We're a field robotics group working on forest fire prevention, and we need an autonomous tracked skid steer loader that clears undergrowth and carries what it cuts. We'll build ten a year for ourselves and our partner sites. It must carry 860 kg, lift the tool hinge to 2.7 m, drive at 10 km/h and climb 15 degrees with that load. Clearing takes about 30 kW on average, and there's no mains out there, so I want six hours between stops for energy. Our tools have ISO 24410 backs and half-inch ISO 16028 couplers, and need 55 l/min at 200 bar.

The ground is soft and full of stumps: stay under 45 kPa without a load, with 170 mm of clearance. For the trailer, keep it within 1.85 m wide, 2.8 m high and 4,000 kg without a tool. Someone must also be able to drive it from a seat, protected to ISO 3471. People on board, behind it or at a distance must be able to stop it. Two people must be able to get at the pumps and battery in the forest without a crane.

The sensing kit is fixed: two 16-channel lidars (115 mm across, 96 high, seeing 15 degrees below level), five depth cameras, a thermal and a multispectral camera, and a small computer. It draws about 475 W at 12 V and mustn't drop out when the machine starts. It has to see the ground from 6 m behind the machine. Electrics to IP54, please. Aim for 80,000 euros of parts and outside work per machine, without the kit. We have a general workshop for welding, machining, sheet work and printing, and the usual suppliers for castings, forgings, mouldings, tube, springs, hydraulics and circuit boards.

# The design

**What the forest and the trailer ask for**

With 860 kg on board the machine weighs about 4,250 kg, or 41.7 kN. Climbing 15 degrees takes 10.8 kN, and soft ground perhaps another 4 kN. The tracks must spread the weight, the frame must stand on one corner over a stump, and the arms must bear any load up to one that would tip the machine.

**Diesel and oil, not batteries**

Thirty kilowatts for six hours is 180 kWh. At 150 Wh/kg that is 1,200 kg of battery. It replaces only some 330 kg of engine, fuel and cooling, so a 3,390 kg machine grows to about 4,260 kg and breaks the trailer limit. At 300 euros per kWh it also eats 54,000 of the 80,000 euros. A 46 kW diesel with hydraulic drives wins.

The flat fuel tank under the cab holds about 100 litres. At roughly 9 l/h for 30 kW that lasts about ten hours. Three pickups with self-closing strainers keep the engine fed on slopes.

**Tracks and drives**

The wheels give 1,430 mm of track on the ground. A 250 mm track would press with 33.3 kN / (2 x 0.25 x 1.43 m2) = 47 kPa, which is too much. The 320 mm track gives 36 kPa. It runs from 518 to 838 mm off the middle, so the machine is 1,676 mm wide.

Each sprocket sits directly on a radial-piston motor with its own bearings, seal and spring-applied brake. The climb needs 14.8 kN / 2 x 0.205 m = 1.5 kN m per side, against 3.0 kN m rated. Fifteen teeth of 86 mm pitch at 150 rpm give 11.6 km/h. A grease ram pushes the front idler forward and takes up wear. Standing on one corner over a stump isn't shown yet: the track mounts, their bolts and the tub must be calculated for it.

**Lifting straight up**

A single-pivot arm is simplest. With a 2.43 m arm swinging 1.25 m above and below its pivot, the load bulges 2.43 - 2.08 = 0.35 m forward at mid-lift, just where it helps the machine tip. I use a four-bar instead: each arm pivots on a rear link and is steered by a control link. I estimate that the tool pin stays within 30 mm of upright from 1.0 to 3.0 m, still to be tested.

Two 57 mm cylinders push with 58 kN each at 228 bar. The pin rises 2.82 m on 594 mm of stroke, so 860 kg takes 8.4 x 4.75 = 40 kN on average out of 116. It is hardest with the hinge about 1.2 m up. There a load centred 0.6 m ahead of the hinge has a lever of 2.92 m against the cylinders' 0.345 m, and takes 8.4 x 2.92 / 0.345 = 71 kN. Arms and tool add perhaps 30 to 40 kN, so little is left. At 165 mm/s they need 51 l/min, and the gear pump gives 64.

Each arm is a box of 6 mm webs and flanges, 188 mm deep and 64 mm wide. I put tipping at about 30 kN on the tool, an estimate to be tested. The cylinders cannot lift that much, so it covers any steady load. With the arms about half raised and the load centred 0.6 m ahead of the hinge, that bends each arm with 15 kN x 2.13 m = 32 kN m just ahead of its rear plates. Over 126 cm3 this is about 250 MPa, against a yield of 355 for S355. Fatigue at the welds and a load on one corner of the tool are still to be worked out.

**Meeting the tools**

The coupler has two faces with wedges 830 mm apart. Each hand lever turns 90 degrees and draws its wedge back 49 mm. The latched crank lies 4 degrees past centre, so a load on the wedge presses the lever onto its stop. Two 70 mm cylinders tilt the coupler.

**A cab that tips out of the way**

Tracks and arms block the sides, so the pumps and battery must be reached from above. Lifting the cab off would take a crane, as I estimate it at 281 kg. Instead it hinges at the back. With the arms down and two front bolts undone, four gas springs help it up to 50 degrees. I expect a push of about 260 N to start it.

The cab frame is 50 x 50 x 5 tube. ISO 3471 counts the heaviest tool too. I allow none over 860 kg, so the machine weighs up to 4,250 kg with it, and at 6 N per kg the side load is 25.5 kN. Shared by four posts about a metre long and held at both ends, it bends each with 3.2 kN m. That is about 295 MPa at the posts' ends, against 355. A 4 mm wall would come to about 335, too near for a sum by hand.

**Eyes front and rear**

One lidar stands on a mast above the cab's roof, 2.44 m up to its middle. Looking 15 degrees down, it meets the ground 9.1 m away, which is 7 m behind the tail. The second therefore goes on a rack on the tailgate. Right on the rack's shelf it would see the ground from 4.8 m, but the lamp bar, stop box and horn would shade part of the view to the sides, and someone could stand there unseen. So a folded steel post, 150 mm high and welded to the shelf, lifts its middle to 1.46 m. Its lowest beams then clear all three and the ends of the rack, and meet the ground 5.45 m away, which is 5.3 m behind the tail. Four depth cameras look down at what is nearer: three at the rack and one under the roof's front edge. The fifth looks ahead from the sensor head.

A moulded housing for the computer needs a tool, and 20,000 euros over ten machines is 2,000 each in the first year. A 56-litre motorcycle top case costs far less. Its electronics stand on aluminium decks, and steel sleeves through its floor keep the plastic out of the clamped joint. A filter fan blows through it.

**Power that survives the starter, and stops**

All rails draw 70 A, and the alternator gives 90 A. A buffer battery behind a diode separator carries the kit through cranking. A button in the cab, one on the rear rack and a radio stop all open one two-channel relay. The pumps then centre, the lock valves shut, the track brakes close and the engine stops.

**Making ten a year**

Castings and forgings would spread patterns and dies over ten machines, so the structure is laser-cut plate, folded where useful and welded, with turned bosses bored after welding. Highly loaded plates are S355, and guards and covers mostly S235. Pins are hardened, ground 42CrMo4.

Both tanks are rotomoulded: polyethylene for fuel, and PA6 for oil that may reach 95 °C. The sensor head is printed in ASA, which stands sunlight. Engine, pumps, motors, cylinders, wheels, tracks, seat and all electronics but one CAN gateway board are bought.

**Hoses and cables**

Tilt and tool oil climbs the towers in hoses, bows along the arm necks to pay out as the arms rise, then runs in clamped steel tubes. Cab leads hang in a loop that allows tilting. Cables to the tailgate climb along its hinge line, so opening it mostly twists them.

**Order of assembly**

Weld, bore and paint the frame. Bolt on the finished undercarriages, then hang the tailgate with its rack. Lower in the power pack, slide the coolers in over it from the front, then lower in the tanks and deck. Next come the cab ledges, which are bolted because the tank deck, 856 mm wide, cannot pass the 766 mm between them. Then fit the cab, links, arms and coupler, and last the door, roof pod and rear window.

**Check against the brief**

- 860 kg: to be tested, both for tipping and with the hinge about 1.2 m up, where the cylinders have little force in hand. Before that, the weights of arms and tool must be summed; they may call for a 63 mm bore, which gives 142 kN.
- Tool hinge at 2.7 m: met, 3.0 m.
- 10 km/h: met by calculation, 11.6. Climbing 15 degrees: drive torque is ample; grip and stability are to be tested.
- Six hours: met by calculation, about ten.
- Tool backs: laid out to ISO 24410; fit to be tested. The half-inch ISO 16028 couplers are on the left arm.
- 55 l/min at 200 bar: missed so far. The pump gives 64 l/min with relief at 228 bar, but the oil runs at 8 m/s through the steel tubes' 12 mm bores, and at about 12 m/s through the hoses' 10 mm. That can eat up the 28 bar in hand, so the tool's hoses must grow to 16 mm bores, where 55 l/min runs at 4.6 m/s. Such hoses are about 24 mm thick, and in the towers the two lie only 20 mm apart, so their route and bends there have to be worked out before release; the model still has the 10 mm bores. The tubes can stay, as their 1.5 m in all costs under 2 bar.
- 45 kPa: met as an average, 36. Clearance: met with the arms raised a little for travel, 195 mm under the belly bolts. With the arms fully down, the coupler's ears hang only about 145 mm up, short of 170, so the controller must be programmed to raise them for travel.
- Trailer: met at 1,676 mm wide of 1,850 and 2,490 mm high of 2,800. Mass is estimated at 3,390 kg of 4,000; to be weighed.
- ISO 3471: sized by hand for the side load of the machine with a tool of 860 kg; to be tested at that mass. The energy to absorb, the loads from above and lengthwise, and the cab's hinges and bolts have to be calculated first.
- Stops: provided in all three places; to be proved on each machine.
- Service without a crane: met by layout; the lifting effort is to be tested.
- Ground seen from 6 m behind: met by calculation, 5.3 m, with the rear lidar's post clear of all that stands on the shelf.
- Kit supply: 70 A of 90 A; staying up through a start is to be tested. IP54: to be tested.
- 80,000 euros: not costed; quotes must be added up before release. Diesel, cut plate and the bought case serve it.

Some weak spots remain. The arms cannot go lower, so the foot of the upright coupler's face stays about 175 mm off the ground, and a tool with a shallow heel lands edge first. We still need your tools' heel depths; a shallow one needs a deeper heel. At full dump the coupler's heel clears a fully worn track by an estimated 7 mm. Weld tolerances can use that up, so the heel must be cut back unless their sum leaves a gap. The front door opens only with the arms down, so the rear window is the second way out. Its 600 x 380 mm opening has yet to be checked against ISO 2867, and enlarged if too small.

design.py (build123d, millimetres) builds the pieces and their assembly, and ends with product, the parts list, where each made piece names the folder of its shop programs. Its other words: bodies: what moves as one, the first standing still; joins: how the copies of a body hold; joints: a tree, each at 0 in the pose drawn; flexible: thin and springy; stops: copies that meet at the end of a range; loops: pins that close a linkage; couples: gears, screws, belts and cables; cables: drawn only; order: each copy with the way it comes from, and how far; show: about six seconds of the product at work; carries: the load of its use; yearly: how many are made in a year; spec: the ratings, loads, sizes and flows of such a product; drives: what moves each axis; tools: tool points with their payload. Part 1 of 7:

FILE: design.py
"""Autonomous compact track loader with vertical lift, quick coupler and a roof pod of sensors.

x points to the machine's left, y to its rear, z up. Outlines are (y, z) or (y, z, corner radius).
"""
import math
from functools import cache

from build123d import *


# ---- Stock and standard parts
PLATE, BEND_R = 10, 16
HEX = {5: (8, 3.5), 6: (10, 4), 8: (13, 5.3), 10: (16, 6.4), 12: (18, 7.5), 16: (24, 10)}  # ISO 4017: across flats, head
NUT_HEIGHT = {5: 6.2, 6: 7, 8: 9.2, 10: 11.4, 12: 14.4}  # ISO 7040
CAP = {3: (5.5, 2.5), 4: (7, 3), 5: (8.5, 4), 6: (10, 5), 8: (13, 6), 10: (16, 8)}  # ISO 4762: head, key
PITCH = {3: 0.5, 4: 0.7, 5: 0.8, 6: 1, 8: 1.25, 10: 1.5, 12: 1.75, 16: 2}
CLEAR = {3: 3.4, 4: 4.5, 5: 5.5, 6: 6.6, 8: 9, 10: 11, 12: 13.5, 16: 17.5}
WELD_GAP, END_PLAY, TUBE_WALL, PRESS = 0.4, 1, 2, 0.03
SHIM, SHIMS = 2, {"Small shim": (24, 11), "Large shim": (40, 17)}  # packs of 0 to 4, made up to fill what a weldment leaves
LEFT, RIGHT = 1, -1
SIDES = {LEFT: "left", RIGHT: "right"}
UP, DOWN, FRONT, REAR = (0, 0, 1), (0, 0, -1), (0, -1, 0), (0, 1, 0)
BASE = (Align.CENTER, Align.CENTER, Align.MIN)
TOP = (Align.CENTER, Align.CENTER, Align.MAX)

# ---- Pivots of the lift, as (y, z)
PIVOT_TOWER, PIVOT_ARM = (1120, 1340), (965, 1845)
PIVOT_BRACKET, PIVOT_HORN = (-470, 925), (550, 1050)
PIVOT_LIFT_BASE = (930, 500)
PIVOT_LIFT_ROD = (690, 1405)
PIVOT_TOOL, PIVOT_TILT = (-1100, 560), (-750, 1185)
PIN_BORE, PIN, BUSH_OD, BUSH_LONG = 40, 39.94, 44, 30
BOSS, BOSS_SPIGOT, BOSS_LONG, BOSS_SHORT, KEEPER = 64, 56, 34, 8, 8
BOSS_HOLE = BOSS_SPIGOT + WELD_GAP

# ---- Main frame
TUB, TOWER, BRACKET_X = 455, 595, 561
FLOOR_Z, SKIRT_Z, TUB_TOP, SILL_Z, REAR_Y = 205, 410, 460, 845, 1235
BELLY_T, NOSE_T, FENDER_T = 8, 8, 6
NOSE = [(-815, SKIRT_Z), (-694, SILL_Z), (-560, SILL_Z)]
NOSE_HOLES, NOSE_PORT = (400, 205), 360
DECK_LINE = [(560, 1516), (REAR_Y, 1400)]
SIDE_OUTLINE = [(*NOSE[0], 15), NOSE[1], (-660, SILL_Z), (-683, 963, 20), (-552, 1045, 40), (-493, 990, 30), (-405, 975, 50), (-395, SILL_Z, 10),
                (358, SILL_Z, 8), (366, 886, 14), (434, 886, 14), (442, SILL_Z, 8), (560, SILL_Z, 40), (685, 1000, 60), (500, 1350, 80), (490, 1528, 50), DECK_LINE[1], (REAR_Y, SKIRT_Z)]
SIDE_HOLES = [(-398, 712), (-228, 763), (-205, 763), (-52, 760), (210, 745), (35, 675), (35, 643), (122, 680), (282, 678), (-480, 543), (-325, 540), (728, 940), (728, 905), (-156, 579)]
SIDE_DRAINS = [(-396, 670), (-478, 515), (-578, 465), (-325, 512)]
SIDE_PORT, SIDE_SLOT, SHORT_SLOT = (181, 664), (512, 735), (-571, 505)
LEDGE_BOLTS = [(y, 760) for y in (-338, 28, 385)]
MOTOR_PORT, TOWER_PORT, PORT_HOLE = (290, 525), (1010, 850), 120
FOOTWELL_BOLTS = [SIDE_HOLES[k] for k in (0, 9)]
GAS_SPRINGS = [((385, 866), (385, 1349)), ((415, 866), (418, 1364))]  # foot and head
CAB_HINGE, CAB_HINGE_HOLE, GUIDE_ROD = (545, 1440), 30, (880, 1300)
GUIDE_D, GUIDE_LONG = 20, TOWER + PLATE - TUB + 4
GUIDE_HOLE = 24  # the hose guide stands free in the side plate, as a tower's two walls shift on each other under load
COOLER_BOLTS = [(730, 1140), (1110, 1140)]
BELLY = [(-792, TUB_TOP), (-792, 330), (-690, FLOOR_Z), (1000, FLOOR_Z), (REAR_Y - 2, 380)]
HATCHES, HATCH, HATCH_BOLTS, HATCH_T = (-300, 655), (460, 240), (260, 145), 4  # the bolts end under grooves of the fuel tank
MOUNT_Y, MOUNT_Z, MOUNT_BOLTS = (-558, 298), 300, (98, 45)
CROSS_WALL, LIMBER = 190, 15  # a wall ties the tub sides together behind each pair of track mounts
TIE_DOWN, TIE_DOWN_HOLE = [(-818, 398, 25), (-790, 492, 30), (-690, 492, 25), (-672, 448, 20), (-760, 398, 20)], (-712, 468)
NOSE_RIB, NOSE_RIB_X = [(-792, 400), (-804, 400), (-804, 326, 12), (-786, 304), (-776, 310), (-792, 330)], 338
BEARER_Y, BEARER = (355, 945), (860, 80, 20)
ENGINE_MOUNTS = (350, 75, 50)  # x, diameter, height
TANK_STRAP_Y, TANK_BOLT_X, DECK_FEET = -420, 412, (-150, 220)
FENDER = [(30, 818), (640, 798), (778, 665), (897, SKIRT_Z)]
TOWER_OUTLINE = [(594, 799.5), (*FENDER[1], 20), (*FENDER[2], 20), FENDER[3], (1305, SKIRT_Z, 15), (1228, 1372, 70), (1080, 1432, 150), (900, 1446, 110), (817, 1330, 130),
                 (815, 1010, 250), (700, 850, 200), (596, 815)]
STOP_SLOPE = [(-680, 863), (-526, 985)]
BRACKET_OUTLINE = [(-680, SILL_Z), STOP_SLOPE[0], (*STOP_SLOPE[1], 30), (-405, 985, 55), (-405, SILL_Z)]
REAR_HALF = [(TOWER, 380), (TOWER, 1320), (TUB + PLATE, 1320), (TUB + PLATE, 1398)]
REAR_OPENING = (840, 700, 820)  # width, height, middle
GRILLE_FROM, GRILLE_TABS, GRILLE_BOLT_X, GRILLE_T = 115, (155, 610), 439, 5  # it leaves room for the tilted cab
FILLER_AT, FILLER_HOLE, EXHAUST_AT, EXHAUST_HOLE = (-405, 250), 50, (410, 480), 70
# The tailpipe stands free in its hole, on spacers, and its mouth points to the rear and a little down
TAILPIPE, TAILPIPE_D, TAILPIPE_R, PIPE_FLANGE, PIPE_BOLTS, PIPE_SPACER = (80, 122, 180), 50, 100, (84, 136, 3), 108, (16, 8.4, 10)
TAB = (28, 70)
LEDGE_SPAN, LEDGE_T, LEDGE_WIDE, CAB_BOLT, CAB_NUT = (-370, 420), 10, 72, (403, -300), (38, 15)
KNUCKLE, KNUCKLE_FOOT, KNUCKLE_PLAY, HINGE_PIN = (22, 25), 13, 2, 12
GROMMET_LIP = 3

# ---- Lift arms and links
ARM_X, ARM_CORE, WEB_T, KNEE_T, FLANGE_T = 530, 64, 6, 8, 6
ARM_IN, ARM_OUT = ARM_X - ARM_CORE / 2, ARM_X + ARM_CORE / 2
ARM_TOP = [(-1146, 545), (-1185, 685), (-1100, 1085), (-930, 1312), (-741, 1484), (-400, 1513), (600, 1689)]
ARM_BOTTOM = [(-1056, 575), (-1085, 690), (-1062, 820), (-1005, 965), (-700, 1160), (-420, 1318), (600, 1498)]
ARM_TIP = [(-1135, 508, 35), (-1047, 515, 44)]
ARM_R = 30
KNEE_TAIL = [(-490, 1524, 100), (-310, 1462, 80), (-165, 1492, 20), (-145, 1445, 20)]
KNEE_WINDOW = [(-568, 1405, 25), (-540, 1466, 30), (-455, 1478, 80), (-265, 1425, 6), (-472, 1328, 40)]
KNEE_HOLES = [(-677, 1380), (-585, 1393), (-593, 1275), (-973, 1163)]
WEB_HOLES = [(-402, 1428), (-410, 1390)]
AUX_BOLTS, AUX_DEEP, TEST_POINT = [(-783, 1343), (-805, 1300)], 52, (-705, 1292)
ARM_REAR = [(105, 1492, 22), (135, 1538, 25), (505, 1603, 50), (590, 1755, 250), (720, 1845, 250), (1020, 1912, 55), (1030, 1805, 50), (845, 1725, 150), (795, 1570, 300), (772, 1350, 55),
            (670, 1352, 50), (590, 1408, 50), (540, 1350, 55), (570, 1120, 200), (615, 1025, 40), (520, 985, 40), (400, 1250, 400), (300, 1420, 200)]
NECK_TOP = [(607, 1690), (640, 1770), (730, 1836), (900, 1874)]
NECK_BOTTOM = [(607, 1500), (770, 1560), (835, 1725), (925, 1770)]
CROSS_AT, CROSS_ANGLE, CROSS_SECTION = (-910, 1137), 45, (120, 60, 5)
STEP, STEP_T = [(62, 35), (-140, 35), (-140, -10)], 5  # along the cross member's face, and out of it
LUG_X, TILT_X, TILT_EYE = 355, 425, 50
TOOL_BUSH, TOOL_PIN, TOOL_HEAD = (55, 50), 49.94, 63
CAP_T, CAP_BOLT, CAP_OUTLINE = 6, (-1123, 635), [(-1120, 524, 26), (-1066, 540, 26), (-1112, 664, 17), (-1148, 653, 17)]
EYE, EYE_WIDE, CONTROL_T, CONTROL_HIGH = 70, 60, 25, 56
LINK_IN, LINK_OUT, TORQUE_AT, TORQUE_TUBE = 475, 575, (1160, 1675), (76.1, 5)
TORQUE_LONG = 2 * (LINK_OUT + PLATE + 8)
LINK_OUTLINE = [(880, 1835, 55), (945, 1920, 55), (1130, 1830, 250), (1235, 1670, 200), (1235, 1520, 100), (1185, 1420, 100), (1180, 1280, 55), (1055, 1280, 55), (995, 1440, 80), (1070, 1650, 150)]
TOWER_GAP = TOWER - TUB - PLATE - 2 * END_PLAY
NECK_GAP = LINK_OUT - LINK_IN - PLATE - 2 * END_PLAY
PIN_LENGTHS = {"Tower pin": TOWER + PLATE + BOSS_LONG - TUB + BOSS_SHORT, "Link pin": LINK_OUT + PLATE + BOSS_LONG - LINK_IN + BOSS_SHORT, "Arm pin": ARM_CORE + 2 * PLATE + BOSS_LONG + BOSS_SHORT, "Tilt pin": 206, "Rod pin": TILT_EYE + 2 * (END_PLAY + PLATE) + BOSS_LONG + BOSS_SHORT}
GREASE_WAY, GREASE_DEEP, TILT_KEEPER_X, TILT_KEEPER_TURN = 5, 56, 470, CROSS_ANGLE - 135
LIFT_PINS, NIPPLE_OFFSET, LIFT_GREASE_DEEP = ("Tower pin", "Link pin", "Arm pin"), 11, 76  # they are greased from outside, past the keeper bolt

# ---- Cylinders: bore, tube, rod, stroke, how far out as drawn, width of base eye and rod eye, gland
LIFT = dict(bore=57, tube=72, rod=38, stroke=600, out=80, base=TOWER_GAP, eye=ARM_CORE - 2 * END_PLAY, gland=95, ports=-1, speed=165)
TILT = dict(bore=70, tube=82, rod=38, stroke=356, out=311, base=TILT_EYE, eye=TILT_EYE, gland=50, ports=1, speed=138)
CYLINDER_FOOT, CYLINDER_NOSE, PISTON, RELIEF_BAR = 50, 47, 28, 228
LIFT_DOWN = -74
OIL_TUBE = [(-858, 1205), (-715, 1332), (-490, 1422), (-100, 1481)]
OIL_TUBE_D, OIL_TUBE_R, OIL_TUBE_PITCH, CLAMP_ALONG = 16, 48, 30, (85, 280)
TUBE_CLAMP, CLAMP_SINK = (30, 56, 12), (14, 8)  # one half, and the seat of its screw's head
# Each union nut has room for its spanner: the tubes splay and leave the arm at the rear; in front the right pair turns in behind the step, and the left pair enters the auxiliary block
TUBE_ENDS = {"upper": (0, 0, 220, 1468), "lower": (OIL_TUBE_PITCH, -15, 165, 1412)}  # below the line, splay, the right one's leg, the left one's port
TUBE_TAIL, TUBE_TAIL_OUT, AUX_PORT_Y, AUX_SEAT = 110, 10, -715, 9
TILT_HOSE = 16  # compact wire-braid hose DN10, for 250 bar and bends of 50 mm radius

# ---- Quick coupler, ISO 24410; (y, z) from its pivot
# With the tilt cylinders in, the faces lie on the arms' fronts; a tool gets its roll-back from its back, which leans forward over its floor
COUPLER_ANGLE, ROD_PIN, FACE_Z = 3, (-200, 0), -120
FACE = [(22, FACE_Z), (-360, FACE_Z), (-398, FACE_Z - 15)]
FACE_PAD, FACE_PADS = (260, 70, 15), (-320, -13)  # the tool lies flat on them, level with the lip, whose root the upper one stiffens
HEEL_WIDE = 160  # the corners of a face's heel are cut off, so that at full dump it swings in beside the track
FACE_WIDE, WEDGE_X, WEDGE_Z, SILL_Y, GUIDE_Y = 280, 415, -85, 12, -60
BACK_Z = FACE_Z + PLATE
EAR_IN, EAR_OUT = TILT_X - TILT_EYE / 2 - END_PLAY - PLATE, TILT_X + TILT_EYE / 2 + END_PLAY
EAR_HEAD = [(SILL_Y, BACK_Z), (SILL_Y, -54), (54, -38, 30), (54, 54, 50), (-40, 54, 50), (-120, 28, 80), (-245, 52, 42)]
EAR_END = -350
OUTER_EAR = [*EAR_HEAD, (-247, -25, 50), (EAR_END, -92, 5), (EAR_END, BACK_Z)]
INNER_EAR = [*EAR_HEAD, (-245, -46, 42), (-160, -52, 20), (-150, BACK_Z)]
COUPLER_TUBE, COUPLER_TUBE_AT = (80, 120, 6), (-88, -50)
HUB_IN, HUB_OUT = EAR_IN - 5, ARM_IN - KNEE_T - END_PLAY
TOOL_JOURNAL = HUB_OUT - HUB_IN + 2 * END_PLAY
LEVER_Y, LEVER_T, LEVER_LIFT, CRANK, CRANK_ANGLE, LEVER_SWING, LEVER_STOP = -345, 8, 4, 45, 86, 90, 20
LEVER_EDGE = [(-90, 18), (-240, 86)]  # it lies on the stop when latched; unlatched, the lever's nose meets the end of the outer ear
LEVER_OUTLINE = [(EAR_END - LEVER_Y, -20), (EAR_END - LEVER_Y, -54, 3), (-22, -54, 6), (-45, -22, 15), (-95, -10, 60), (-250, 62, 11), (*LEVER_EDGE[1], 11), (*LEVER_EDGE[0], 60),
                 (-22, 24, 10), (-12, 62, 14), (20, 60, 14), (24, 10)]
LEVER_SPRING, LEVER_SLEEVE = (26, 5, 40.5), (15, 2)  # outside, wire, fitted length; tube and wall
LEVER_STACK = LEVER_LIFT + LEVER_T + LEVER_SPRING[2]
LATCH_LINK, LINK_SPRING, ROD_END = 150, (20, 3.2, 96), 43
TRUNNION, TRUNNION_PIN, TRUNNION_HOLE = (30, 22, 26), 12, 10.5  # diameter, across flats, height
WEDGE, WEDGE_LONG, WEDGE_EYE, WEDGE_SLOT, SLOT_R, WEDGE_BEVEL = 30, 236, 15, (14.5, 37), 6.5, (40, 20)

# ---- Undercarriages; wheels are (y, z, radius)
TRACK_X, TRACK_WIDE, TRACK_LINKS, CARCASS, TREAD, CORD = 678, 320, 49, 30, 25, 17  # rubber track 320 x 86 x 49
TRACK_LUG, TRACK_GROOVE = (15, 38, 35), 15  # inner face, outer face, height; half the width
SPROCKET, FRONT_IDLER, REAR_IDLER = (536, 519, 188), (-712, 218, 163), (718, 205, 150)
ROLLERS = [(y, 163, 108) for y in (-303, -68, 205, 440)]
TRACK_WHEELS = [SPROCKET, FRONT_IDLER, REAR_IDLER]
TEETH, TOOTH_TIP, SPROCKET_T, SPROCKET_BORE, SPROCKET_PCD = 15, 209, 25, 224, 262
WHEEL_WIDE, WHEEL_HUB, WHEEL_GROOVE, WHEEL_RIM, WHEEL_BORE, COLLAR = 170, 120, 42, 22, 50, 80
TRACK_FRAME_GAP, TRACK_TOP_T, INNER_T = 224, 8, 15
TRACK_IN, TRACK_OUT = TRACK_X - TRACK_FRAME_GAP / 2, TRACK_X + TRACK_FRAME_GAP / 2
TRACK_TOP = [(-715, 341), (255, 545)]
IDLER_NOTCH, LUG_WAY, TROUGH_FROM, TROUGH_DROP, TROUGH_T = 230, 110, 320, 32, 5  # the guide lugs run in a trough, 48 mm and more over its floor
TRACK_BOTTOM = [(755, 240, 30), (755, 140, 30), (690, 125), (-470, 125), (-480, 152), (-745, 152), (-745, 315, 20)]
TRACK_PLATE = [*TRACK_TOP, (275, 420), (330, 310, 60), (420, 290, 100), (700, 285, 60), *TRACK_BOTTOM]
TRACK_COVERS = {"Grease cover": ((-88, 395), (200, 130), 12, (64, -45)), "Hose cover": ((203, 458), (120, 140), 12, (42, -52))}  # middle, size, lean, one of two opposite bolts
TRACK_COVER_T, SIGHT_HOLE = 6, (-453, 362)
MOTOR_PCD, MOTOR_FLANGE, MOTOR_BODY, MOTOR_BACK = 240, (280, 24), 200, 66
MOTOR_PORTS = (90, 120, 26)
DRUM, DRUM_X = 220, 820
MOUNT_SECTION, MOUNT_FLANGE = (150, 100, 8), (240, 150, 20)
MOUNT_LONG = TRACK_IN - INNER_T - TUB - MOUNT_FLANGE[2]
YOKE_T, YOKE_HIGH, YOKE_SPAN, YOKE_HEAD_T, RAIL_SPAN, RAIL_T = 20, 130, (-765, -509), 25, (-745, -480), 15
YOKE_HEAD_Y = YOKE_SPAN[1] - YOKE_HEAD_T
YOKE_IN = TRACK_FRAME_GAP / 2 - END_PLAY - YOKE_T
RAM_Z, BULKHEAD_Y, RAM_BOLTS, RAM_FLOOR, RAM_PISTON = 325, -150, 62, 70, 20
RAM_STROKE, RAM_OUT = 100, 80  # a new track is tight with the ram so far out
IDLER_GUARD, IDLER_GUARD_AT = (24, 280), (560, 278)

# ---- Engine bay
TUB_FLOOR = FLOOR_Z + BELLY_T
CRADLE_Z, CRADLE_T, CRADLE_WIDE, CRADLE_SPAN = TUB_FLOOR + BEARER[2] + ENGINE_MOUNTS[2], 12, 840, (315, 1070)
CRADLE_TOP = CRADLE_Z + CRADLE_T
CRANKSHAFT, PUMP, TENSIONER = (930, 510, 100), (430, 560, 90), (670, 660, 40)
TENSIONER_ARM, TENSIONER_CASE, TENSIONER_FLANGE, TENSIONER_BOLTS = 110, (72, 45), 8, 104  # the arm lies along the slack run: 40 mm of lift take up 26 mm of belt
TENSIONER_PIVOT = (TENSIONER[0] - TENSIONER_ARM, TENSIONER[1])
BELT_WHEELS = [CRANKSHAFT, TENSIONER, PUMP]
BELT_X, PULLEY_WIDE, PULLEY_HUB, V_PITCH, V_WIDE, V_DEEP, V_HALF = 360, 50, 13, 15, 13, 12, 19  # banded belt, three ribs XPA
PULLEYS = {"Engine pulley": (CRANKSHAFT[2], 40, 12, 3.3), "Pump pulley": (PUMP[2], 25, 8, 3.3)}  # radius, bore, key and keyway to DIN 6885
ENGINE_FEET = [(x, y) for x in (-250, 170) for y in (-110, 110)]
MANIFOLD, CLEANER_D, CLEANER_ANGLE = (135, 338, 50), 160, 135  # y, z and diameter; the air cleaner rides above the inlet manifold, 35 mm clear of the cab
SILENCER, SILENCER_HALF, SHIELD_GAP, SHIELD_T = (215, 398, 150), 200, 10, 1
PUMP_X, PUMP_PLATE_T, PUMP_PILOT, PUMP_BOLTS = 305, 15, 101.6, 146  # SAE B, two bolts
GUARD, GUARD_SPAN, GUARD_T = [(365, CRADLE_TOP), (402, CRADLE_TOP), (402, 750), (325, 750)], (325, 1045), 3
GUARD_TAB_X, GUARD_TABS = GUARD[1][0] - GUARD_T - TAB[0] / 2, (440, 680)
GUARD_BOLTS = [(380, y) for y in (440, 720, 1020)]
COOLER_Z, COOLER_SPAN, COOLER_T, BLOWER_Y, BLOWER, FINGER_GAP = 1180, (615, REAR_Y - 3), 4, 900, (400, 110), 8
COOLER_X, PLENUM = TUB - SHIM, 76
RADIATOR, RADIATOR_BOLTS, HOSE_PORT, DECK_PORTS = (720, 480, 150), (335, 200), 56, [(-410, 700), (-410, 885), (-410, 1080), (410, 760)]
HEADER_TANK, RADIATOR_CAP, STUB_Z = (360, 70, 90), (50, 20), 1300  # the radiator's hose stubs point out and down
FILL_PORT, EXHAUST_PORT, WIDE_PORT = (FILLER_AT[0], 785), (405, 1010), 64
TANKS = {"Fuel tank": ((740, 840, 185), 6, (-28, 290)), "Oil tank": ((280, 330, 240), 6, (-60, 70))}  # size, wall, neck
TANK_Y, TANK_DRAFT = -130, 2
NECKS = {"Fuel tank": (45, 60, 28), "Oil tank": (60, 30, 40)}  # diameter, length, hole
FILL_BORE, FILL_OD, FILL_R, FILL_LAP, BEAD = NECKS["Fuel tank"][0], 54, 120, 42, (1, 8)  # the fill hose goes over a bead on neck and filler, and is clamped behind each
FILL_BENDS = (690, (-350, 430, 715), 790)  # height over the neck, corner, height under the cooler deck
HOSE_CLAMP, HOSE_CLAMP_AT, SPIGOTS = (12, 0.8), 10, {"Fuel filler": 65, "Oil filler": 30}
TANK_RIBS, RIB_R, RIB_DEEP = {"Fuel tank": (-260, -110, 110, 260), "Oil tank": ()}, 30, 8
# Each port of a tank is a rubber bush with a push-in fitting, on the fuel tank's top (x, y) or the oil tank's rear wall (x, z)
# Three pickups feed one line; the strainer of each shuts when it runs dry, so the engine draws on any slope
TANK_PORTS = {"Fuel tank": [("Fuel pickup", -28, 215), ("Fuel nipple", -28, 170), ("Fuel nipple", -28, 125), ("Fuel sender", -28, 80), ("Fuel pickup", 315, -365), ("Fuel pickup", -315, -365)],
              "Oil tank": [("Suction nipple", 58, 55), ("Return diffuser", -58, 55), ("Drain nipple", 45, 150), ("Drain nipple", -60, 150), ("Drain nipple", 76, 150),
                           ("Drain nipple", 60, 190), ("Drain nipple", -60, 190), ("Level switch", -76, 110)]}  # the switch stays under oil on a slope with all rods out
# Fittings: hole in the tank, barb or plug, bore, reach into the tank
FITTINGS = {"Fuel pickup": (20, 8, 5, 172), "Fuel nipple": (20, 6, 4, 18), "Fuel sender": (20, 12, 0, 170), "Suction nipple": (40, 32, 27, 20), "Return diffuser": (40, 18, 14, 240),
            "Drain nipple": (20, 12, 9, 18), "Level switch": (20, 12, 0, 60)}
BARB, FITTING_ROOM = 26, 34
FILTER, FILTER_CAN, FILTER_AT, FILTER_BOLTS = (96, 90, 50), (93, 145), (-350, 1182), 60
UNDER_COOLERS = [("Engine relay box", 235, 685, 0)]
TANK_DECK_SPAN, TANK_DECK_T, STRAP_WIDE, STRAP_T, STRAP_FOOT = (-190, 260), 8, 50, 4, 58
TANK_PAD, TANK_PAD_Y, TANK_GAP = (660, 50, 4.5), (-130, 228), 3
TANK_DECK_TOP = TUB_FLOOR + TANKS["Fuel tank"][0][2] + TANK_GAP + TANK_DECK_T
OIL_TANK_AT, BATTERY_AT, VALVE_AT = (-212, 35), (180, 125), (170, -100)
WASHER_T, BAR_T = 5, {"Battery bar": 6, "Buffer battery bar": 4}
BATTERY, BATTERY_RODS, POLE, POLE_IN, FUSE_REACH = (330, 173, 195), 98, 16, 22, 34
VALVE_BOLTS, VALVE_FOOT = (130, 62), 12
LOWERING, LOWERING_SCREWS, LOWERING_KNOB = (50, 80, 45), 60, (32, 22, 40)  # the knob's diameter, underside and top
LOWERING_STEM, POPPET, POPPET_SEAT, LOWERING_PULL = 12, (18, 10), 30, 4
LOWERING_AT = {"footwell": (-260, 280), "tower": (550, 900)}  # one in reach of the seat, one outside behind the left tower

# ---- Tailgate and rear rack
GATE_WIDE, GATE_DEEP, GATE_T, GATE_Z, GATE_R = 1000, 80, 5, (420, 1340), 20
GATE_Y = REAR_Y + PLATE
GATE_BACK = GATE_Y + GATE_DEEP
GATE_HINGE, GATE_KNUCKLES, GATE_LATCH = (-GATE_WIDE / 2 - KNUCKLE_FOOT, GATE_Y + KNUCKLE_FOOT), (560, 1200), (385, 780)
GATE_OPEN = 105
GATE_VENTS, VENT, VENT_PITCH, VENT_ROWS = (155, 740), (270, 11), 21, 26
SUPPORT, SUPPORT_LONG, SUPPORT_BOLTS, SUPPORT_KEEP, SUPPORT_Z = (60, 60, 5), 570, 200, 48, 1090  # lift arm support, ISO 10533
SUPPORT_POST, SUPPORT_POST_LONG = (16, 3), SUPPORT[1] - SUPPORT[2]  # tube and wall; the stowed support is bolted down on two of them
LATCH_SCREWS, LATCH_SHAFT, LATCH_SQUARE, CAM_T, CAM_REACH = 45, 14, 10, 5, 62
CAM_WIDE, CAM_RAMP = 24, (4, 30)  # the ramps draw the door in
LATCH_DEPTHS, INSIDE_HUB = {"gate": GATE_DEEP + PLATE, "door": 10.5}, 18
LATCH_SQUARES = {"gate": CAM_T, "door": CAM_T + INSIDE_HUB}
RACK_SECTION, RACK_Y, RACK_Z, RACK_HALF, RACK_POST_X = (40, 40, 3), 1565, (960, 1245), 660, 632
RACK_TAB = (25, 90)
GATE_PORT, CABLE_HOLE = (-230, 1190), 40
RACK_FOOT_X, RACK_FOOT_T, SHELF_T, SHELF_X = 330, 6, 4, 290
LIDAR_POST = (70, 90, 150)  # width, depth, height; the lidar's lowest beams clear the units on the shelf and the rack's ends

# ---- Electronic units: length, width, height, the distance of their two screws and the number of their sockets
UNITS = {"Depth camera": (90, 25, 25, 45, 1), "Camera computer": (95, 70, 32, 60, 4), "Status lamps": (220, 24, 20, 160, 1), "Stop button box": (68, 68, 54, 40, 1),
         "Loader controller": (220, 150, 45, 180, 16), "Safety relay": (130, 90, 45, 100, 12), "Radio stop": (120, 85, 40, 80, 3), "Fuse box": (180, 110, 55, 140, 8),
         "Battery separator": (130, 80, 45, 100, 4), "Touchscreen": (230, 30, 170, 100, 1), "Projector": (110, 100, 40, 60, 1), "Computer": (205, 180, 84, 150, 8),
         "FPGA unit": (130, 95, 36, 90, 5), "Network switch": (100, 70, 28, 60, 9), "Router": (100, 70, 30, 60, 4), "Navigation unit": (90, 65, 30, 60, 1),
         "Transponder": (60, 45, 20, 36, 1), "Converter": (110, 70, 38, 80, 2), "Fuse block": (110, 60, 32, 80, 8),
         "Engine relay box": (130, 70, 45, 90, 10), "Start panel": (110, 68, 45, 80, 2), "Mode station": (110, 68, 54, 80, 2), "Warning horn": (70, 70, 45, 40, 1)}
SIDE_SOCKETS, SOCKET_DEEP, SOCKET_PITCH = ("Depth camera", "Status lamps", "Stop button box", "Touchscreen", "Projector", "Computer", "Start panel", "Mode station", "Warning horn"), 6, 18
# A depth camera hangs on a bracket below the tubes of rack and cab, and looks down at the ground
CAMERA_DROP, CAMERA_DIP, CAMERA_LEG, CAMERA_ALONG, CAMERA_BRACKET, CAMERA_PORT = 120, 25, 60, 46, (70, 4), (-98, 16)
RACK_BRACKETS, CAB_BRACKET_Y = [(0, 1520, 180), (295, 1450, 90), (-295, 1450, -90)], -365
LIDAR, LIDAR_WINDOW = (115, 96), (10, 76)

# ---- Cab; its front and rear lines are (y, z)
CAB_X, CAB_T, POST, CORNER = 426, 4, (50, 50, 5), 18
CAB_FLOOR = SILL_Z + CAB_T
CAB_FRONT = [(-614, CAB_FLOOR), (-432, 1660), (-482, 1942)]
CAB_REAR = [(600, CAB_FLOOR), (600, 1420), (460, 1934)]
CAB_EAVES, ROOF_Z, ROOF_R, ROOF_SPAN = 1900, 1938, 30, (-423, 460)
ROOF_TAB, ROOF_RAIL_Z, REAR_HEADER_Z, CAB_SILL = (388, -429.8), 1878, 1872, (2 * (CAB_X - CAB_BOLT[0]), 20)  # they close the roll-over frame
DRIP_RAIL, DRIP_RAIL_AT = (12, 860), (5, 1893)
SCREEN_RAIL, SCREEN_RAIL_AT, MULLION_SPAN, MULLION_T, POST_DRAIN = (12, 340), (279, 1862), (865, 1825), 3, (14, 45)
MESH_FOOT, MESH_LEAN, MESH_PITCH, MESH_BAR, MESH_ROWS, MESH_COLUMNS, MULLION, MESH_BACK = (-492, 1065), 15, 60, 8, 13, (6, 8), 26, 415
FOOTWELL, FOOTWELL_T, FOOTWELL_SPACER = [(-545, SILL_Z - 2), (-545, 500), (-245, 500), (-245, SILL_Z - 2)], 3, 100
FOOTWELL_X = TUB - SHIM - FOOTWELL_SPACER - FOOTWELL_T
CAB_OPEN, CAB_PLAY, CAB_BOLT_UNDONE, SLEEVE_FLANGE = 50, 0.5, 9 * 360, (40, 4)
GAS_ROD, GAS_TUBE, GAS_STROKE, GAS_LONG, GAS_BODY, GAS_PISTON, GAS_EYE = 14, 28, 250, 638.2, 321, 20, (20, 12, 32)  # eye: diameter, thickness, neck
SHOULDER, SHOULDERS = (10, 16, 7, 13), {"Foot screw": 12.2, "Head screw": 16}  # diameter, head, its height, M8 stud; lengths
REAR_WINDOW, WINDOW_R, GLASS_T, GLASS_LAP = (600, 380, 240), 60, 4, 15
GASKET_WEB, GASKET_LAP, GASKET_LIP, EXIT_TAG = 6, 6, 4, (40, 60, 2)  # the rear window is the second way out: a pull on its tag draws the cord from the gasket
DOOR = (372, 85, 40, 170, 230)  # half width, sill, shoulder, half width at the top, top
DOOR_TUBE, DOOR_TUBE_R, DOOR_T, PANE_T, DOOR_SEAL, SEAL_FREE, PANEL_DEPTH = 25, 60, 4, 5, 6.5, 9.5, 12
DOOR_HINGE_X, DOOR_KNUCKLES, DOOR_LATCH, DOOR_OPEN = 390.5, (190, 775), (-292, 560), 90
DOOR_SWITCH, DOOR_SWITCH_AT, SWITCH_SCREWS = (18, 56, 12), (-352, 603), 30  # it senses the latch cam
LAMP_CORNER, LAMP_LEG = (370, 231), 140
HANDLE_X, HANDLE_SPAN, HANDLE_OUT, HANDLE_D, HANDLE_R = 411, (290, 650), 100, 20, 45
RAIL_AT, RAIL_D, RAIL_OUT, RAIL_R = ((-420, 1845), (50, 1845)), 12, 26, 12
SEAT_Y, SEAT_BOLTS, CONSOLE_X, CONSOLE_BOLTS = 110, (160, 140), 326, (-140, 260)
# The seat bar stands raised. It turns behind the driver's shoulders, and comes down ahead of his face to lie over his lap
SEAT_BAR, SEAT_BAR_D, SEAT_BAR_UP, SEAT_BAR_SWING = (520, 1420), 28, 43, 64  # pivot, tube, angle above level, travel
SEAT_BAR_HALF = [(262, 0), (316, 0), (316, 520), (200, 680)]  # x, and distance from the pivot
BAR_PIVOT_X, BAR_PIVOT, BAR_FOOT, BAR_BOLTS = 275, (56, 40), (-75, -10), (-62, -24)  # the drum's diameter and width; the foot and its bolts, below the pivot
SEAT_RAILS, SEAT_SPRINGS, SEAT_HALF = 30, 55, 245
BUFFER_BATTERY, BUFFER_AT, BUFFER_RODS = (181, 77, 167), (-230, 510), 50
ON_REAR_PANEL = [("Loader controller", 240, 1262, 0), ("Fuse box", 275, 1122, 0), ("Battery separator", 0, 1100, 0), ("Safety relay", -140, 1320, 0), ("Radio stop", -290, 1270, 0)]
UNDER_ROOF = [("Stop button box", 280, -110, 0), ("Touchscreen", -245, -200, 0), ("Projector", 150, -110, 0), ("Camera computer", 220, -250, 0), ("Start panel", -270, -95, 0)]
POD_BUFFERS, POD_PORT = [(x, y) for x in (-112, 112) for y in (-372, -244)], (0, -215)
HARNESS_PORTS, HARNESS_HOLE = [(-40, 520), (240, 520)], 50

# ---- CAN gateway
BOARD, BOARD_CORNER, BOARD_HOLE, BOARD_HOLES, BOARD_PLUGS, BOARD_BOX_AT = (100, 70, 1.6), 3, 3.2, (45, 30), (-30, 0, 30), (25, 1310)
BOARD_BOX, BOX_WALL, BOARD_POST, BOX_SCREWS, BOX_EARS = (126, 96, 34), 3, 6, (57, 42), 73
TAPPING, PILOT = (2.9, 9.5), 2.2

# ---- Roof pod. Sections of the top case: y and z of the middle, lean, half width, half depth
POD_BUFFER, POD_PLATE_T, CASE_WALL, POD_DECK_T = (40, 20, 8, 23, 23), 5, 4, 4
POD_Z = ROOF_Z + POD_BUFFER[1] + POD_PLATE_T
CASE_SECTIONS = [(-315, POD_Z, 0, 150, 135), (-318, 2034, 10, 222, 190), (-318, 2126, 18, 284, 246), (-320, 2161, 20.5, 293, 262), (-322, 2196, 23, 290, 268),
                 (-308, 2262, 21, 262, 236), (-295, 2325, 12, 205, 176), (-285, 2362, 5, 110, 92)]
CASE_PARTS, CASE_SQUARE, CASE_TAPER = {"Case base": (0, 3), "Case band": (2, 5), "Case lid": (4, 8)}, 2.8, 0.07
LOWER_SPACER, UPPER_SPACER, UPPER_SPACERS = 65, 90, [(x, y) for x in (-140, 140) for y in (-375, -228)]
POD_SLEEVE, POD_FLANGE = 16, (28, 5)  # the spacers are screwed down on steel sleeves that pass through the case's floor
LOWER_DECK_Z = POD_Z + CASE_WALL + POD_FLANGE[1] + LOWER_SPACER
UPPER_DECK_Z = LOWER_DECK_Z + POD_DECK_T + UPPER_SPACER
UPPER_DECK, DECK_PORT = [(61, -617, 5), (105, -565, 10), (111, -400, 10), (200, -400, 15), (200, -200, 30), (150, -134, 25)], (0, -175)
FAN, FAN_AT, FAN_SCREWS, FAN_BORE, OUTLETS = (120, 48), (0, -315), 52.5, 115, (23, 16, 10, 85)  # outlets: count, pitch, width, height
OUTLET_Z = POD_Z + 170
HEAD_Z = UPPER_DECK_Z + POD_DECK_T
ON_LOWER_DECK = [("Computer", 0, -302, 0)]
ON_UPPER_DECK = [("Depth camera", 0, -596, 0), ("FPGA unit", -60, -350, 0), ("Converter", 70, -360, 0), ("Network switch", -72, -255, 0), ("Network switch", 72, -255, 0), ("Router", 90, -170, 180),
                 ("Camera computer", -90, -170, 180), ("Navigation unit", -166, -302, -90), ("Fuse block", 165, -302, 90), ("Transponder", 66, -478, 0)]
# Sections of the sensor head: z, then half width and y of its front, of its side corners, and half width of its back
HEAD_TIERS = [[(HEAD_Z, 62, -618, 106, -566, 112), (2162, 76, -634, 120, -582, 126), (2210, 86, -648, 138, -597, 138)],
              [(2210, 56, -636, 136, -575, 136), (2266, 59, -634, 112, -548, 124)],
              [(2266, 30, -604, 106, -536, 120), (2268, 30, -604, 106, -536, 120), (2345, 26, -600, 72, -526, 85)]]
HEAD_BACK, HEAD_WALL, HEAD_SCREWS, LENS = -408, 4, [(74, -582), (100, -424)], 36
SHOULDER_X, LID_GAP, LID_SEAL = 138.5, 3, 4  # the head fills the cut in the lid, with sponge rubber all round
DEPTH_WINDOW, DEPTH_PANE = (100, 16), (116, 28, 2)
LID_SCREW, LID_SPACER, SEALING_WASHER, LID_WASHER = (0, -280), 220, (18, 6, 4), (18, 6.4, 1.6)
MAT_T, MAT_CLIP, MAT_LEAN = 8, [(64, -118, 2104), (128, -103, 2164)], 20
LID_CREASES, CREASE_DEEP = [[(150, -470), (168, -380), (170, -200)], [(207, -375), (216, -290), (214, -190)]], 1.5
BAND_GROOVES, REFLECTOR_RIBS = (-30, -48), ((-412, 2226), 5, 11, 35)  # below the lid's rim; middle, count, pitch and slope
HEAD_CAMERAS = {"Multispectral camera": (2240, (60, 44, 45), -640), "Thermal camera": (2310, (38, 38, 22), -612)}  # z, body, y of the lens
MAST_Y, MAST_WIDE, MAST_T, MAST_TOP, MAST_FOOT = -556, 64, 3, 2338, [(-20, -520), (20, -520), (0, -470)]
PLINTH, PLINTH_Y, PLINTH_SCREWS = (124, 56, 4), -478, [(-22, -46), (22, -46), (-22, 46), (22, 46)]


def polar(centre, radius, angle):
    return centre[0] + radius * math.cos(math.radians(angle)), centre[1] + radius * math.sin(math.radians(angle))


def heading(p, q):
    return math.degrees(math.atan2(q[1] - p[1], q[0] - p[0]))


def span(p, q):
    return math.dist(p[:2], q[:2])


def at_height(p, q, z):
    """The point of the line through p and q at height z."""
    return p[0] + (q[0] - p[0]) * (z - p[1]) / (q[1] - p[1]), z


def mirrored(points):
    """A half outline, closed by its mirror image."""
    return [*points, *[(-p[0], *p[1:]) for p in reversed(points) if p[0]]]


def pairs(*points):
    return [(s * u, v) for u, v in points for s in SIDES]


def grid(u, v, centre=(0, 0)):
    return [(centre[0] + a * u, centre[1] + b * v) for a in (1, -1) for b in (1, -1)]


def circle_of(count, diameter, start=0, centre=(0, 0)):
    return [polar(centre, diameter / 2, start + 360 * k / count) for k in range(count)]


def outline(points):
    """A face through the corners; a third number rounds its corner."""
    corners = []
    for before, here, after in zip([points[-1], *points], points, [*points[1:], points[0]]):
        p = Vector(here[:2])
        if len(here) > 2 and here[2]:
            a, b = (Vector(before[:2]) - p).normalized(), (Vector(after[:2]) - p).normalized()
            half = math.acos(a.dot(b)) / 2
            reach = here[2] / math.tan(half)
            corners.append((p + a * reach, p + (a + b).normalized() * (here[2] / math.sin(half) - here[2]), p + b * reach))
        else:
            corners.append((p,))
    edges = []
    for corner, following in zip(corners, [*corners[1:], corners[0]]):
        if len(corner) == 3:
            edges.append(Edge.make_three_point_arc(*corner))
        if (following[0] - corner[-1]).length > 1e-6:
            edges.append(Edge.make_line(corner[-1], following[0]))
    return Face(Wire(edges))


def shifted(points, by):
    """The line through the points, moved to its left."""
    ways = [heading(p, q) for p, q in zip(points, points[1:])]
    turns = [0, *[(b - a + 180) % 360 - 180 for a, b in zip(ways, ways[1:])], 0]
    return [polar(p, by / math.cos(math.radians(turn / 2)), way + turn / 2 + 90) for p, way, turn in zip(points, [ways[0], *ways], turns)]


def folded(points, thickness, radius):
    """The section of a folded sheet that lies left of the line (right, if its thickness is negative)."""
    near, far = [points[0][:2]], shifted(points, thickness)
    for k in range(1, len(points) - 1):
        inward = math.sin(math.radians(heading(points[k], points[k + 1]) - heading(points[k - 1], points[k]))) * thickness > 0
        near.append((*points[k][:2], radius + abs(thickness) * inward))
        far[k] = (*far[k], radius + abs(thickness) * (not inward))
    return outline([*near, points[-1][:2], *reversed(far)])


def flank(p, q):
    """The plane of a sheet between two (y, z) points: x across, y from p toward q, z to the left of that way."""
    return Plane((0, *p[:2]), x_dir=(1, 0, 0), z_dir=(0, p[1] - q[1], q[0] - p[0]))


def holes(diameter, *points):
    with Locations(*points):
        Circle(diameter / 2, mode=Mode.SUBTRACT)


def bores(plane, diameter, depth, *points):
    """Holes that go depth to both sides of the plane."""
    with Locations(plane):
        with Locations(*points):
            Cylinder(diameter / 2, 2 * depth, mode=Mode.SUBTRACT)


def turned(profile):
    """The half section (radius, z) of a round piece, ready to revolve about z."""
    return Plane.XZ * outline(profile)


def ring_profile(outer, bore, length, edge=1):
    r, R = bore / 2, outer / 2
    return [(r + edge, 0), (R - edge, 0), (R, edge), (R, length - edge), (R - edge, length), (r + edge, length), (r, length - edge), (r, edge)]


def box_section(width, height, wall):
    return outline([(*p, 2 * wall) for p in mirrored([(width / 2, -height / 2), (width / 2, height / 2)])]) - outline(
        [(*p, wall) for p in mirrored([(width / 2 - wall, -height / 2 + wall), (width / 2 - wall, height / 2 - wall)])])


def box_tube(section, length, start=(0, 0), end=(0, 0)):
    """A length of box tube along z; each end has a mitre and a bevel."""
    with BuildPart() as tube:
        extrude(Plane.XY.offset(-section[0]) * box_section(*section), amount=length + 2 * section[0], dir=UP)
        split(bisect_by=Plane((0, 0, 0), z_dir=(*[-math.tan(math.radians(a)) for a in start], 1)), keep=Keep.TOP)
        split(bisect_by=Plane((0, 0, length), z_dir=(*[-math.tan(math.radians(a)) for a in end], 1)), keep=Keep.BOTTOM)
    return tube.part


def bent_tube(points, diameter, wall, radius):
    with BuildPart() as tube:
        with BuildLine() as path:
            FilletPolyline(*points, radius=radius)
        with BuildSketch(Plane(points[0], z_dir=Vector(points[1]) - Vector(points[0]))):
            Circle(diameter / 2)
            if wall:
                Circle(diameter / 2 - wall, mode=Mode.SUBTRACT)
        sweep(path=path.wire())
    return tube.part


def belt_runs(wheels):
    """For wheels (y, z, radius) in anticlockwise order: the angles at which a belt meets and leaves each."""
    leaves = [heading(a, b) - math.degrees(math.acos((a[2] - b[2]) / span(a, b))) for a, b in zip(wheels, [*wheels[1:], wheels[0]])]
    return [(meets, meets + (leave - meets) % 360) for meets, leave in zip([leaves[-1], *leaves], leaves)]


def belt_face(wheels, out=0):
    """All that a belt round the wheels shuts in, at a distance outside their rims."""
    arcs = [[polar(wheel, wheel[2] + out, a) for a in (meets, (meets + leaves) / 2, leaves)] for wheel, (meets, leaves) in zip(wheels, belt_runs(wheels))]
    return Face(Wire([edge for arc, following in zip(arcs, [*arcs[1:], arcs[0]]) for edge in (Edge.make_three_point_arc(*arc), Edge.make_line(arc[2], following[0]))]))


# ---- Standard parts
@cache
def make_bolt(d, length):
    flats, head = HEX[d]
    with BuildPart() as bolt:
        with BuildSketch():
            RegularPolygon(flats / 2, 6, major_radius=False)
        extrude(amount=head)
        Cylinder(d / 2, length, align=TOP)
    return bolt.part


@cache
def make_screw(d, length):
    head, key = CAP[d]
    with BuildPart() as screw:
        Cylinder(head / 2, d, align=BASE)
        Cylinder(d / 2, length, align=TOP)
        with BuildSketch(Plane.XY.offset(d)):
            RegularPolygon(key / 2, 6, major_radius=False)
        extrude(amount=-0.55 * d, mode=Mode.SUBTRACT)
    return screw.part


@cache
def make_nut(d):
    flats = HEX[d][0]
    with BuildPart() as nut:
        with BuildSketch():
            RegularPolygon(flats / 2, 6, major_radius=False)
        extrude(amount=0.74 * NUT_HEIGHT[d])
        Cylinder(0.45 * flats, NUT_HEIGHT[d], align=BASE)
        Cylinder(d / 2, NUT_HEIGHT[d], align=BASE, mode=Mode.SUBTRACT)
    return nut.part


@cache
def make_sleeve(outer, bore, length):
    """Washers, bushes, seals, and coil springs at their fitted length."""
    with BuildPart() as sleeve:
        with BuildSketch():
            Circle(outer / 2)
            Circle(bore / 2, mode=Mode.SUBTRACT)
        extrude(amount=length)
    return sleeve.part


@cache
def make_dowel(d, length):
    with BuildPart() as dowel:
        Cylinder(d / 2, length, align=BASE)
        chamfer(dowel.edges().filter_by(GeomType.CIRCLE), 0.1 * d)
    return dowel.part


# ---- Main frame
@cache
def make_side_plate():
    with BuildPart() as plate:
        with BuildSketch(Plane.YZ):
            add(outline(SIDE_OUTLINE))
            holes(BOSS_HOLE, PIVOT_TOWER, PIVOT_LIFT_BASE, PIVOT_BRACKET)
            holes(CLEAR[10], *SIDE_HOLES, TIE_DOWN_HOLE)
            holes(CLEAR[12], *LEDGE_BOLTS)
            holes(16, *SIDE_DRAINS)
            holes(60, SIDE_PORT)
            holes(PORT_HOLE, MOTOR_PORT, TOWER_PORT)
            holes(CAB_HINGE_HOLE, CAB_HINGE)
            holes(GUIDE_HOLE, GUIDE_ROD)
            holes(8, *COOLER_BOLTS, *[foot for foot, head in GAS_SPRINGS])
            with Locations(SIDE_SLOT):
                SlotOverall(90, 42, rotation=90, mode=Mode.SUBTRACT)
            with Locations(SHORT_SLOT):
                SlotOverall(30, CLEAR[10], mode=Mode.SUBTRACT)
        extrude(amount=PLATE)
    return plate.part


@cache
def make_tub_side():
    with BuildPart() as plate:
        with BuildSketch(Plane.YZ):
            add(outline([BELLY[0], *[(*p, BEND_R + BELLY_T) for p in BELLY[1:4]], (REAR_Y, 381), (REAR_Y, TUB_TOP)]))
            holes(CLEAR[16], *[p for y in MOUNT_Y for p in grid(*MOUNT_BOLTS, (y, MOUNT_Z))])
        extrude(amount=PLATE)
    return plate.part


@cache
def make_cross_wall():
    half = TUB - PLATE
    with BuildPart() as wall:
        extrude(Plane.XZ * outline(mirrored([(half - LIMBER, 0), (half, LIMBER), (half, CROSS_WALL)])), amount=PLATE / 2, both=True)
    return wall.part


@cache
def make_tie_down_plate():
    with BuildPart() as plate:
        with BuildSketch(Plane.YZ):
            add(outline(TIE_DOWN))
            holes(CLEAR[10], TIE_DOWN_HOLE)
        extrude(amount=PLATE)
    return plate.part


@cache
def make_nose_rib():
    with BuildPart() as rib:
        extrude(Plane.YZ * outline(NOSE_RIB), amount=PLATE, dir=(1, 0, 0))
    return rib.part


def make_belly():
    floor = Plane.XY.offset(FLOOR_Z)
    with BuildPart() as belly:
        extrude(Plane.YZ * folded(BELLY, BELLY_T, BEND_R), amount=TUB - PLATE, both=True)
        with BuildSketch(floor):
            with Locations(*[(0, y) for y in HATCHES]):
                RectangleRounded(*HATCH, 40)
        extrude(amount=BELLY_T, mode=Mode.SUBTRACT)
        bores(floor, 8, BELLY_T, *[p for y in HATCHES for p in grid(*HATCH_BOLTS, (0, y))], *pairs(*[(TANK_BOLT_X, y) for y in (TANK_STRAP_Y, *DECK_FEET)]))
    return belly.part


@cache
def make_belly_cover():
    with BuildPart() as cover:
        with BuildSketch():
            RectangleRounded(2 * HATCH_BOLTS[0] + 50, 2 * HATCH_BOLTS[1] + 50, 25)
            holes(CLEAR[8], *grid(*HATCH_BOLTS))
        extrude(amount=HATCH_T)
    return cover.part


def make_nose():
    with BuildPart() as nose:
        extrude(Plane.YZ * folded(NOSE, -NOSE_T, BEND_R), amount=TUB, both=True)
        bores(flank(*NOSE[:2]), 20, NOSE_T, *pairs(NOSE_HOLES))
        bores(flank(*NOSE[:2]), 60, NOSE_T, (0, NOSE_PORT))
        bores(flank(*NOSE[:2]), 16, NOSE_T, (-15, 290))
    return nose.part


@cache
def make_cab_nut_plate():
    with BuildPart() as plate:
        with BuildSketch():
            RectangleRounded(CAB_NUT[0], CAB_NUT[0], 4)
            holes(16, (0, 0))
        extrude(amount=-CAB_NUT[1])
    return plate.part


def lowering_holes(at):
    holes(LOWERING_KNOB[0] + 2, at)
    holes(CLEAR[6], *circle_of(2, LOWERING_SCREWS, 90, at))

def make_rear_plate():
    with BuildPart() as plate:
        with BuildSketch(Plane.XZ):
            add(outline(mirrored(REAR_HALF)))
            with Locations((0, REAR_OPENING[2])):
                RectangleRounded(*REAR_OPENING[:2], 60, mode=Mode.SUBTRACT)
            lowering_holes(LOWERING_AT["tower"])
        extrude(amount=-PLATE)
    return plate.part


@cache
def make_tower_plate():
    with BuildPart() as plate:
        with BuildSketch(Plane.YZ):
            add(outline(TOWER_OUTLINE))
            holes(BOSS_HOLE, PIVOT_TOWER, PIVOT_LIFT_BASE)
            holes(GUIDE_D + WELD_GAP, GUIDE_ROD)
        extrude(amount=PLATE)
    return plate.part


@cache
def make_fender():
    with BuildPart() as fender:
        extrude(Plane.YZ * folded(FENDER, FENDER_T, BEND_R), amount=(TOWER - TUB - PLATE) / 2, both=True)
    return fender.part


@cache
def make_hose_guide():
    with BuildPart() as rod:
        Cylinder(GUIDE_D / 2, GUIDE_LONG, align=BASE)
    return rod.part


@cache
def make_bracket_plate():
    with BuildPart() as plate:
        with BuildSketch(Plane.YZ):
            add(outline(BRACKET_OUTLINE))
            holes(BOSS_HOLE, PIVOT_BRACKET)
            with Locations((-576, 871)):
                RectangleRounded(100, 28, 5, mode=Mode.SUBTRACT)
        extrude(amount=PLATE)
    return plate.part


@cache
def make_bracket_base():
    with BuildPart() as plate:
        with BuildSketch():
            Rectangle(BRACKET_X - TUB, BRACKET_OUTLINE[-1][0] - BRACKET_OUTLINE[0][0])
        extrude(amount=PLATE)
    return plate.part


@cache
def make_bracket_gusset():
    reach = BRACKET_X - TUB
    with BuildPart() as plate:
        extrude(outline([(0, 0), (reach, 0), (reach, -18, 10), (30, -45, 40), (12, -95), (0, -95)]), amount=PLATE, dir=UP)
    return plate.part


@cache
def make_arm_stop():
    with BuildPart() as pad:
        Box(BRACKET_X - TUB - PLATE, 120, PLATE, align=TOP)
    return pad.part


@cache
def make_engine_bearer():
    with BuildPart() as bar:
        with BuildSketch():
            Rectangle(*BEARER[:2])
            holes(12, *pairs((ENGINE_MOUNTS[0], 0)))
        extrude(amount=BEARER[2])
    return bar.part


@cache
def make_grille_tab():
    with BuildPart() as tab:
        with BuildSketch():
            Rectangle(*TAB)
            holes(8, (0, 0))
        extrude(amount=-PLATE)
    return tab.part


def make_grille():
    length = span(*DECK_LINE)
    with BuildPart() as grille:
        with BuildSketch():
            add(outline([(*p, 10) for p in mirrored([(TUB + PLATE, GRILLE_FROM), (TUB + PLATE, length + 8)])]))
            holes(CLEAR[8], *pairs(*[(GRILLE_BOLT_X + 2, y) for y in GRILLE_TABS]))
            holes(FILLER_HOLE, FILLER_AT)
            holes(EXHAUST_HOLE, EXHAUST_AT)
            holes(CLEAR[8], *circle_of(2, PIPE_BOLTS, 90, EXHAUST_AT))
            with Locations((0, (GRILLE_FROM + length + 8) / 2)):
                with GridLocations(44, 0, 17, 1):
                    SlotOverall(490, 22, rotation=90, mode=Mode.SUBTRACT)
        extrude(amount=GRILLE_T)
    return grille.part


def ledge(s):
    with BuildPart() as angle:
        extrude(Plane.XZ.offset(-LEDGE_SPAN[0]) * folded([(s * TUB, 725), (s * TUB, SILL_Z), (s * (TUB - LEDGE_WIDE), SILL_Z)], s * LEDGE_T, BEND_R), amount=LEDGE_SPAN[1] - LEDGE_SPAN[0], dir=REAR)
        bores(Plane.YZ.offset(s * TUB), CLEAR[12], LEDGE_T, *LEDGE_BOLTS)
        bores(Plane.XY.offset(SILL_Z), CLEAR[16], LEDGE_T, (s * CAB_BOLT[0], CAB_BOLT[1]))
    return angle.part


def make_left_ledge():
    return ledge(LEFT)


def make_right_ledge():
    return ledge(RIGHT)


def boss_profile(length):
    r, R, spigot = PIN_BORE / 2, BOSS / 2, BOSS_SPIGOT / 2
    return [(r + 1, -PLATE), (spigot - 1, -PLATE), (spigot, 1 - PLATE), (spigot, 0), (R, 0), (R, length - 2), (R - 2, length), (r + 1, length), (r, length - 1), (r, 1 - PLATE)]


@cache
def make_long_boss():
    with BuildPart() as boss:
        revolve(turned(boss_profile(BOSS_LONG)), Axis.Z)
        bores(Plane.XZ, CLEAR[KEEPER], BOSS, (0, BOSS_LONG / 2))
    return boss.part


@cache
def make_short_boss():
    with BuildPart() as boss:
        revolve(turned(boss_profile(BOSS_SHORT)), Axis.Z)
    return boss.part


@cache
def make_knuckle(bore):
    """Its foot, on the side toward +x, is welded on."""
    with BuildPart() as knuckle:
        with BuildSketch():
            Circle(KNUCKLE[0] / 2)
            Rectangle(KNUCKLE_FOOT, 16, align=(Align.MIN, Align.CENTER))
            holes(bore, (0, 0))
        extrude(amount=KNUCKLE[1])
    return knuckle.part


@cache
def make_grommet(hole, wall):
    """Its origin lies on the upper face of the wall."""
    r, lip, barb = hole / 2, GROMMET_LIP, min(GROMMET_LIP, hole / 8 - 2)
    with BuildPart() as grommet:
        revolve(turned([(r - lip, lip, 1), (r + lip, lip, 2), (r + lip, 0), (r, 0), (r, -wall), (r + barb, -wall), (r + barb, -wall - lip, 2), (r - lip, -wall - lip, 1)]), Axis.Z)
    return grommet.part


def hose_bead(radius, start):
    """The ridge that keeps a hose on a spigot, as part of its half section."""
    high, long = BEAD
    return [(radius, start), (radius + high, start + long / 2, long), (radius, start + long)]


@cache
def make_filler(name, hole):
    """Its spigot is pushed into a grommet, which it widens by 1."""
    r, end = hole / 2 - GROMMET_LIP + 0.5, -SPIGOTS[name]
    spigot = [(r - 3, 0), (r - 3, end), (r - 1, end), (r, end + 1), *(hose_bead(r, end + BEAD[1]) if name == "Fuel filler" else []), (r, 0)]
    with BuildPart() as filler:
        revolve(turned([*spigot, (hole / 2 + 7, 0), (hole / 2 + 7, 16, 4), (0, 18), (0, 0)]), Axis.Z)
    return filler.part


# ---- Lift arms and links
def on_cross_member(along, out):
    return polar(polar(CROSS_AT, along, CROSS_ANGLE), out, CROSS_ANGLE + 90)


def clamp_places():
    """Where each tube clamp sits between the two oil tubes, and which way they run there."""
    runs = [(p, heading(p, q)) for p, q in zip(OIL_TUBE[1:], OIL_TUBE[2:])]
    return [(polar(polar(p, along, way), OIL_TUBE_PITCH / 2, way - 90), way) for (p, way), along in zip(runs, CLAMP_ALONG)]


CLAMP_BOLTS = [at for at, way in clamp_places()]


def arm_edge(points):
    return [(*p, ARM_R) for p in points]


@cache
def make_arm_web():
    with BuildPart() as web:
        with BuildSketch(Plane.YZ):
            add(outline([*ARM_TIP[::-1], *arm_edge(ARM_TOP[1:-1]), ARM_TOP[-1], ARM_BOTTOM[-1], *arm_edge(ARM_BOTTOM[-2:0:-1])]))
            holes(BOSS + WELD_GAP, PIVOT_TOOL, PIVOT_TILT)
            holes(12, *WEB_HOLES, *AUX_BOLTS, *CLAMP_BOLTS, *KNEE_HOLES, CAP_BOLT)
            with Locations(on_cross_member(0, WELD_GAP / 2)):
                RectangleRounded(CROSS_SECTION[0] + WELD_GAP, CROSS_SECTION[1] + WELD_GAP, 2 * CROSS_SECTION[2], rotation=CROSS_ANGLE, mode=Mode.SUBTRACT)
        extrude(amount=WEB_T)
    return web.part


@cache
def make_knee_plate():
    with BuildPart() as plate:
        with BuildSketch(Plane.YZ):
            add(outline([*ARM_TIP[::-1], *arm_edge(ARM_TOP[1:5]), *KNEE_TAIL, *arm_edge(ARM_BOTTOM[-2:0:-1])]))
            with Locations(PIVOT_TILT):
                Circle(56)
            add(outline(KNEE_WINDOW), mode=Mode.SUBTRACT)
            add(outline([(*on_cross_member(-160, 36), 34), (*on_cross_member(66, 36), 12), (*on_cross_member(66, -36), 12), (*on_cross_member(-160, -36), 34)]), mode=Mode.SUBTRACT)
            holes(BOSS + WELD_GAP, PIVOT_TOOL, PIVOT_TILT)
            holes(11, *KNEE_HOLES)
            holes(8, *AUX_BOLTS, *CLAMP_BOLTS, TEST_POINT, CAP_BOLT)
        extrude(amount=KNEE_T)
    return plate.part


@cache
def make_arm_rear_plate():
    with BuildPart() as plate:
        with BuildSketch(Plane.YZ):
            add(outline(ARM_REAR))
            holes(BOSS_HOLE, PIVOT_HORN, PIVOT_LIFT_ROD)
            holes(EYE + WELD_GAP, PIVOT_ARM)
            holes(16, (703, 1735))
        extrude(amount=PLATE)
    return plate.part


@cache
def make_arm_top_flange():
    with BuildPart() as flange:
        extrude(Plane.YZ * folded([at_height(ARM_TIP[0], ARM_TOP[1], ARM_TOP[0][1]), *ARM_TOP[1:]], -FLANGE_T, ARM_R - FLANGE_T), amount=ARM_CORE / 2 - WEB_T, both=True)
    return flange.part


@cache
def make_arm_bottom_flange():
    with BuildPart() as flange:
        extrude(Plane.YZ * folded([at_height(ARM_TIP[1], ARM_BOTTOM[1], ARM_BOTTOM[0][1]), *ARM_BOTTOM[1:]], FLANGE_T, ARM_R), amount=ARM_CORE / 2 - WEB_T, both=True)
    return flange.part


@cache
def make_neck_top_flange():
    with BuildPart() as flange:
        extrude(Plane.YZ * folded(NECK_TOP, -FLANGE_T, ARM_R), amount=ARM_CORE / 2, both=True)
    return flange.part


@cache
def make_neck_bottom_flange():
    with BuildPart() as flange:
        extrude(Plane.YZ * folded(NECK_BOTTOM, FLANGE_T, ARM_R), amount=ARM_CORE / 2, both=True)
    return flange.part


def make_cross_member():
    return box_tube(CROSS_SECTION, 2 * ARM_OUT)


def make_step():
    line = [on_cross_member(*p) for p in STEP]
    with BuildPart() as step:
        extrude(Plane.YZ * folded(line, STEP_T, PLATE), amount=ARM_IN - KNEE_T, both=True)
        bores(flank(*line[:2]), 12, STEP_T, (0, 45), *pairs((260, 45)))
    return step.part
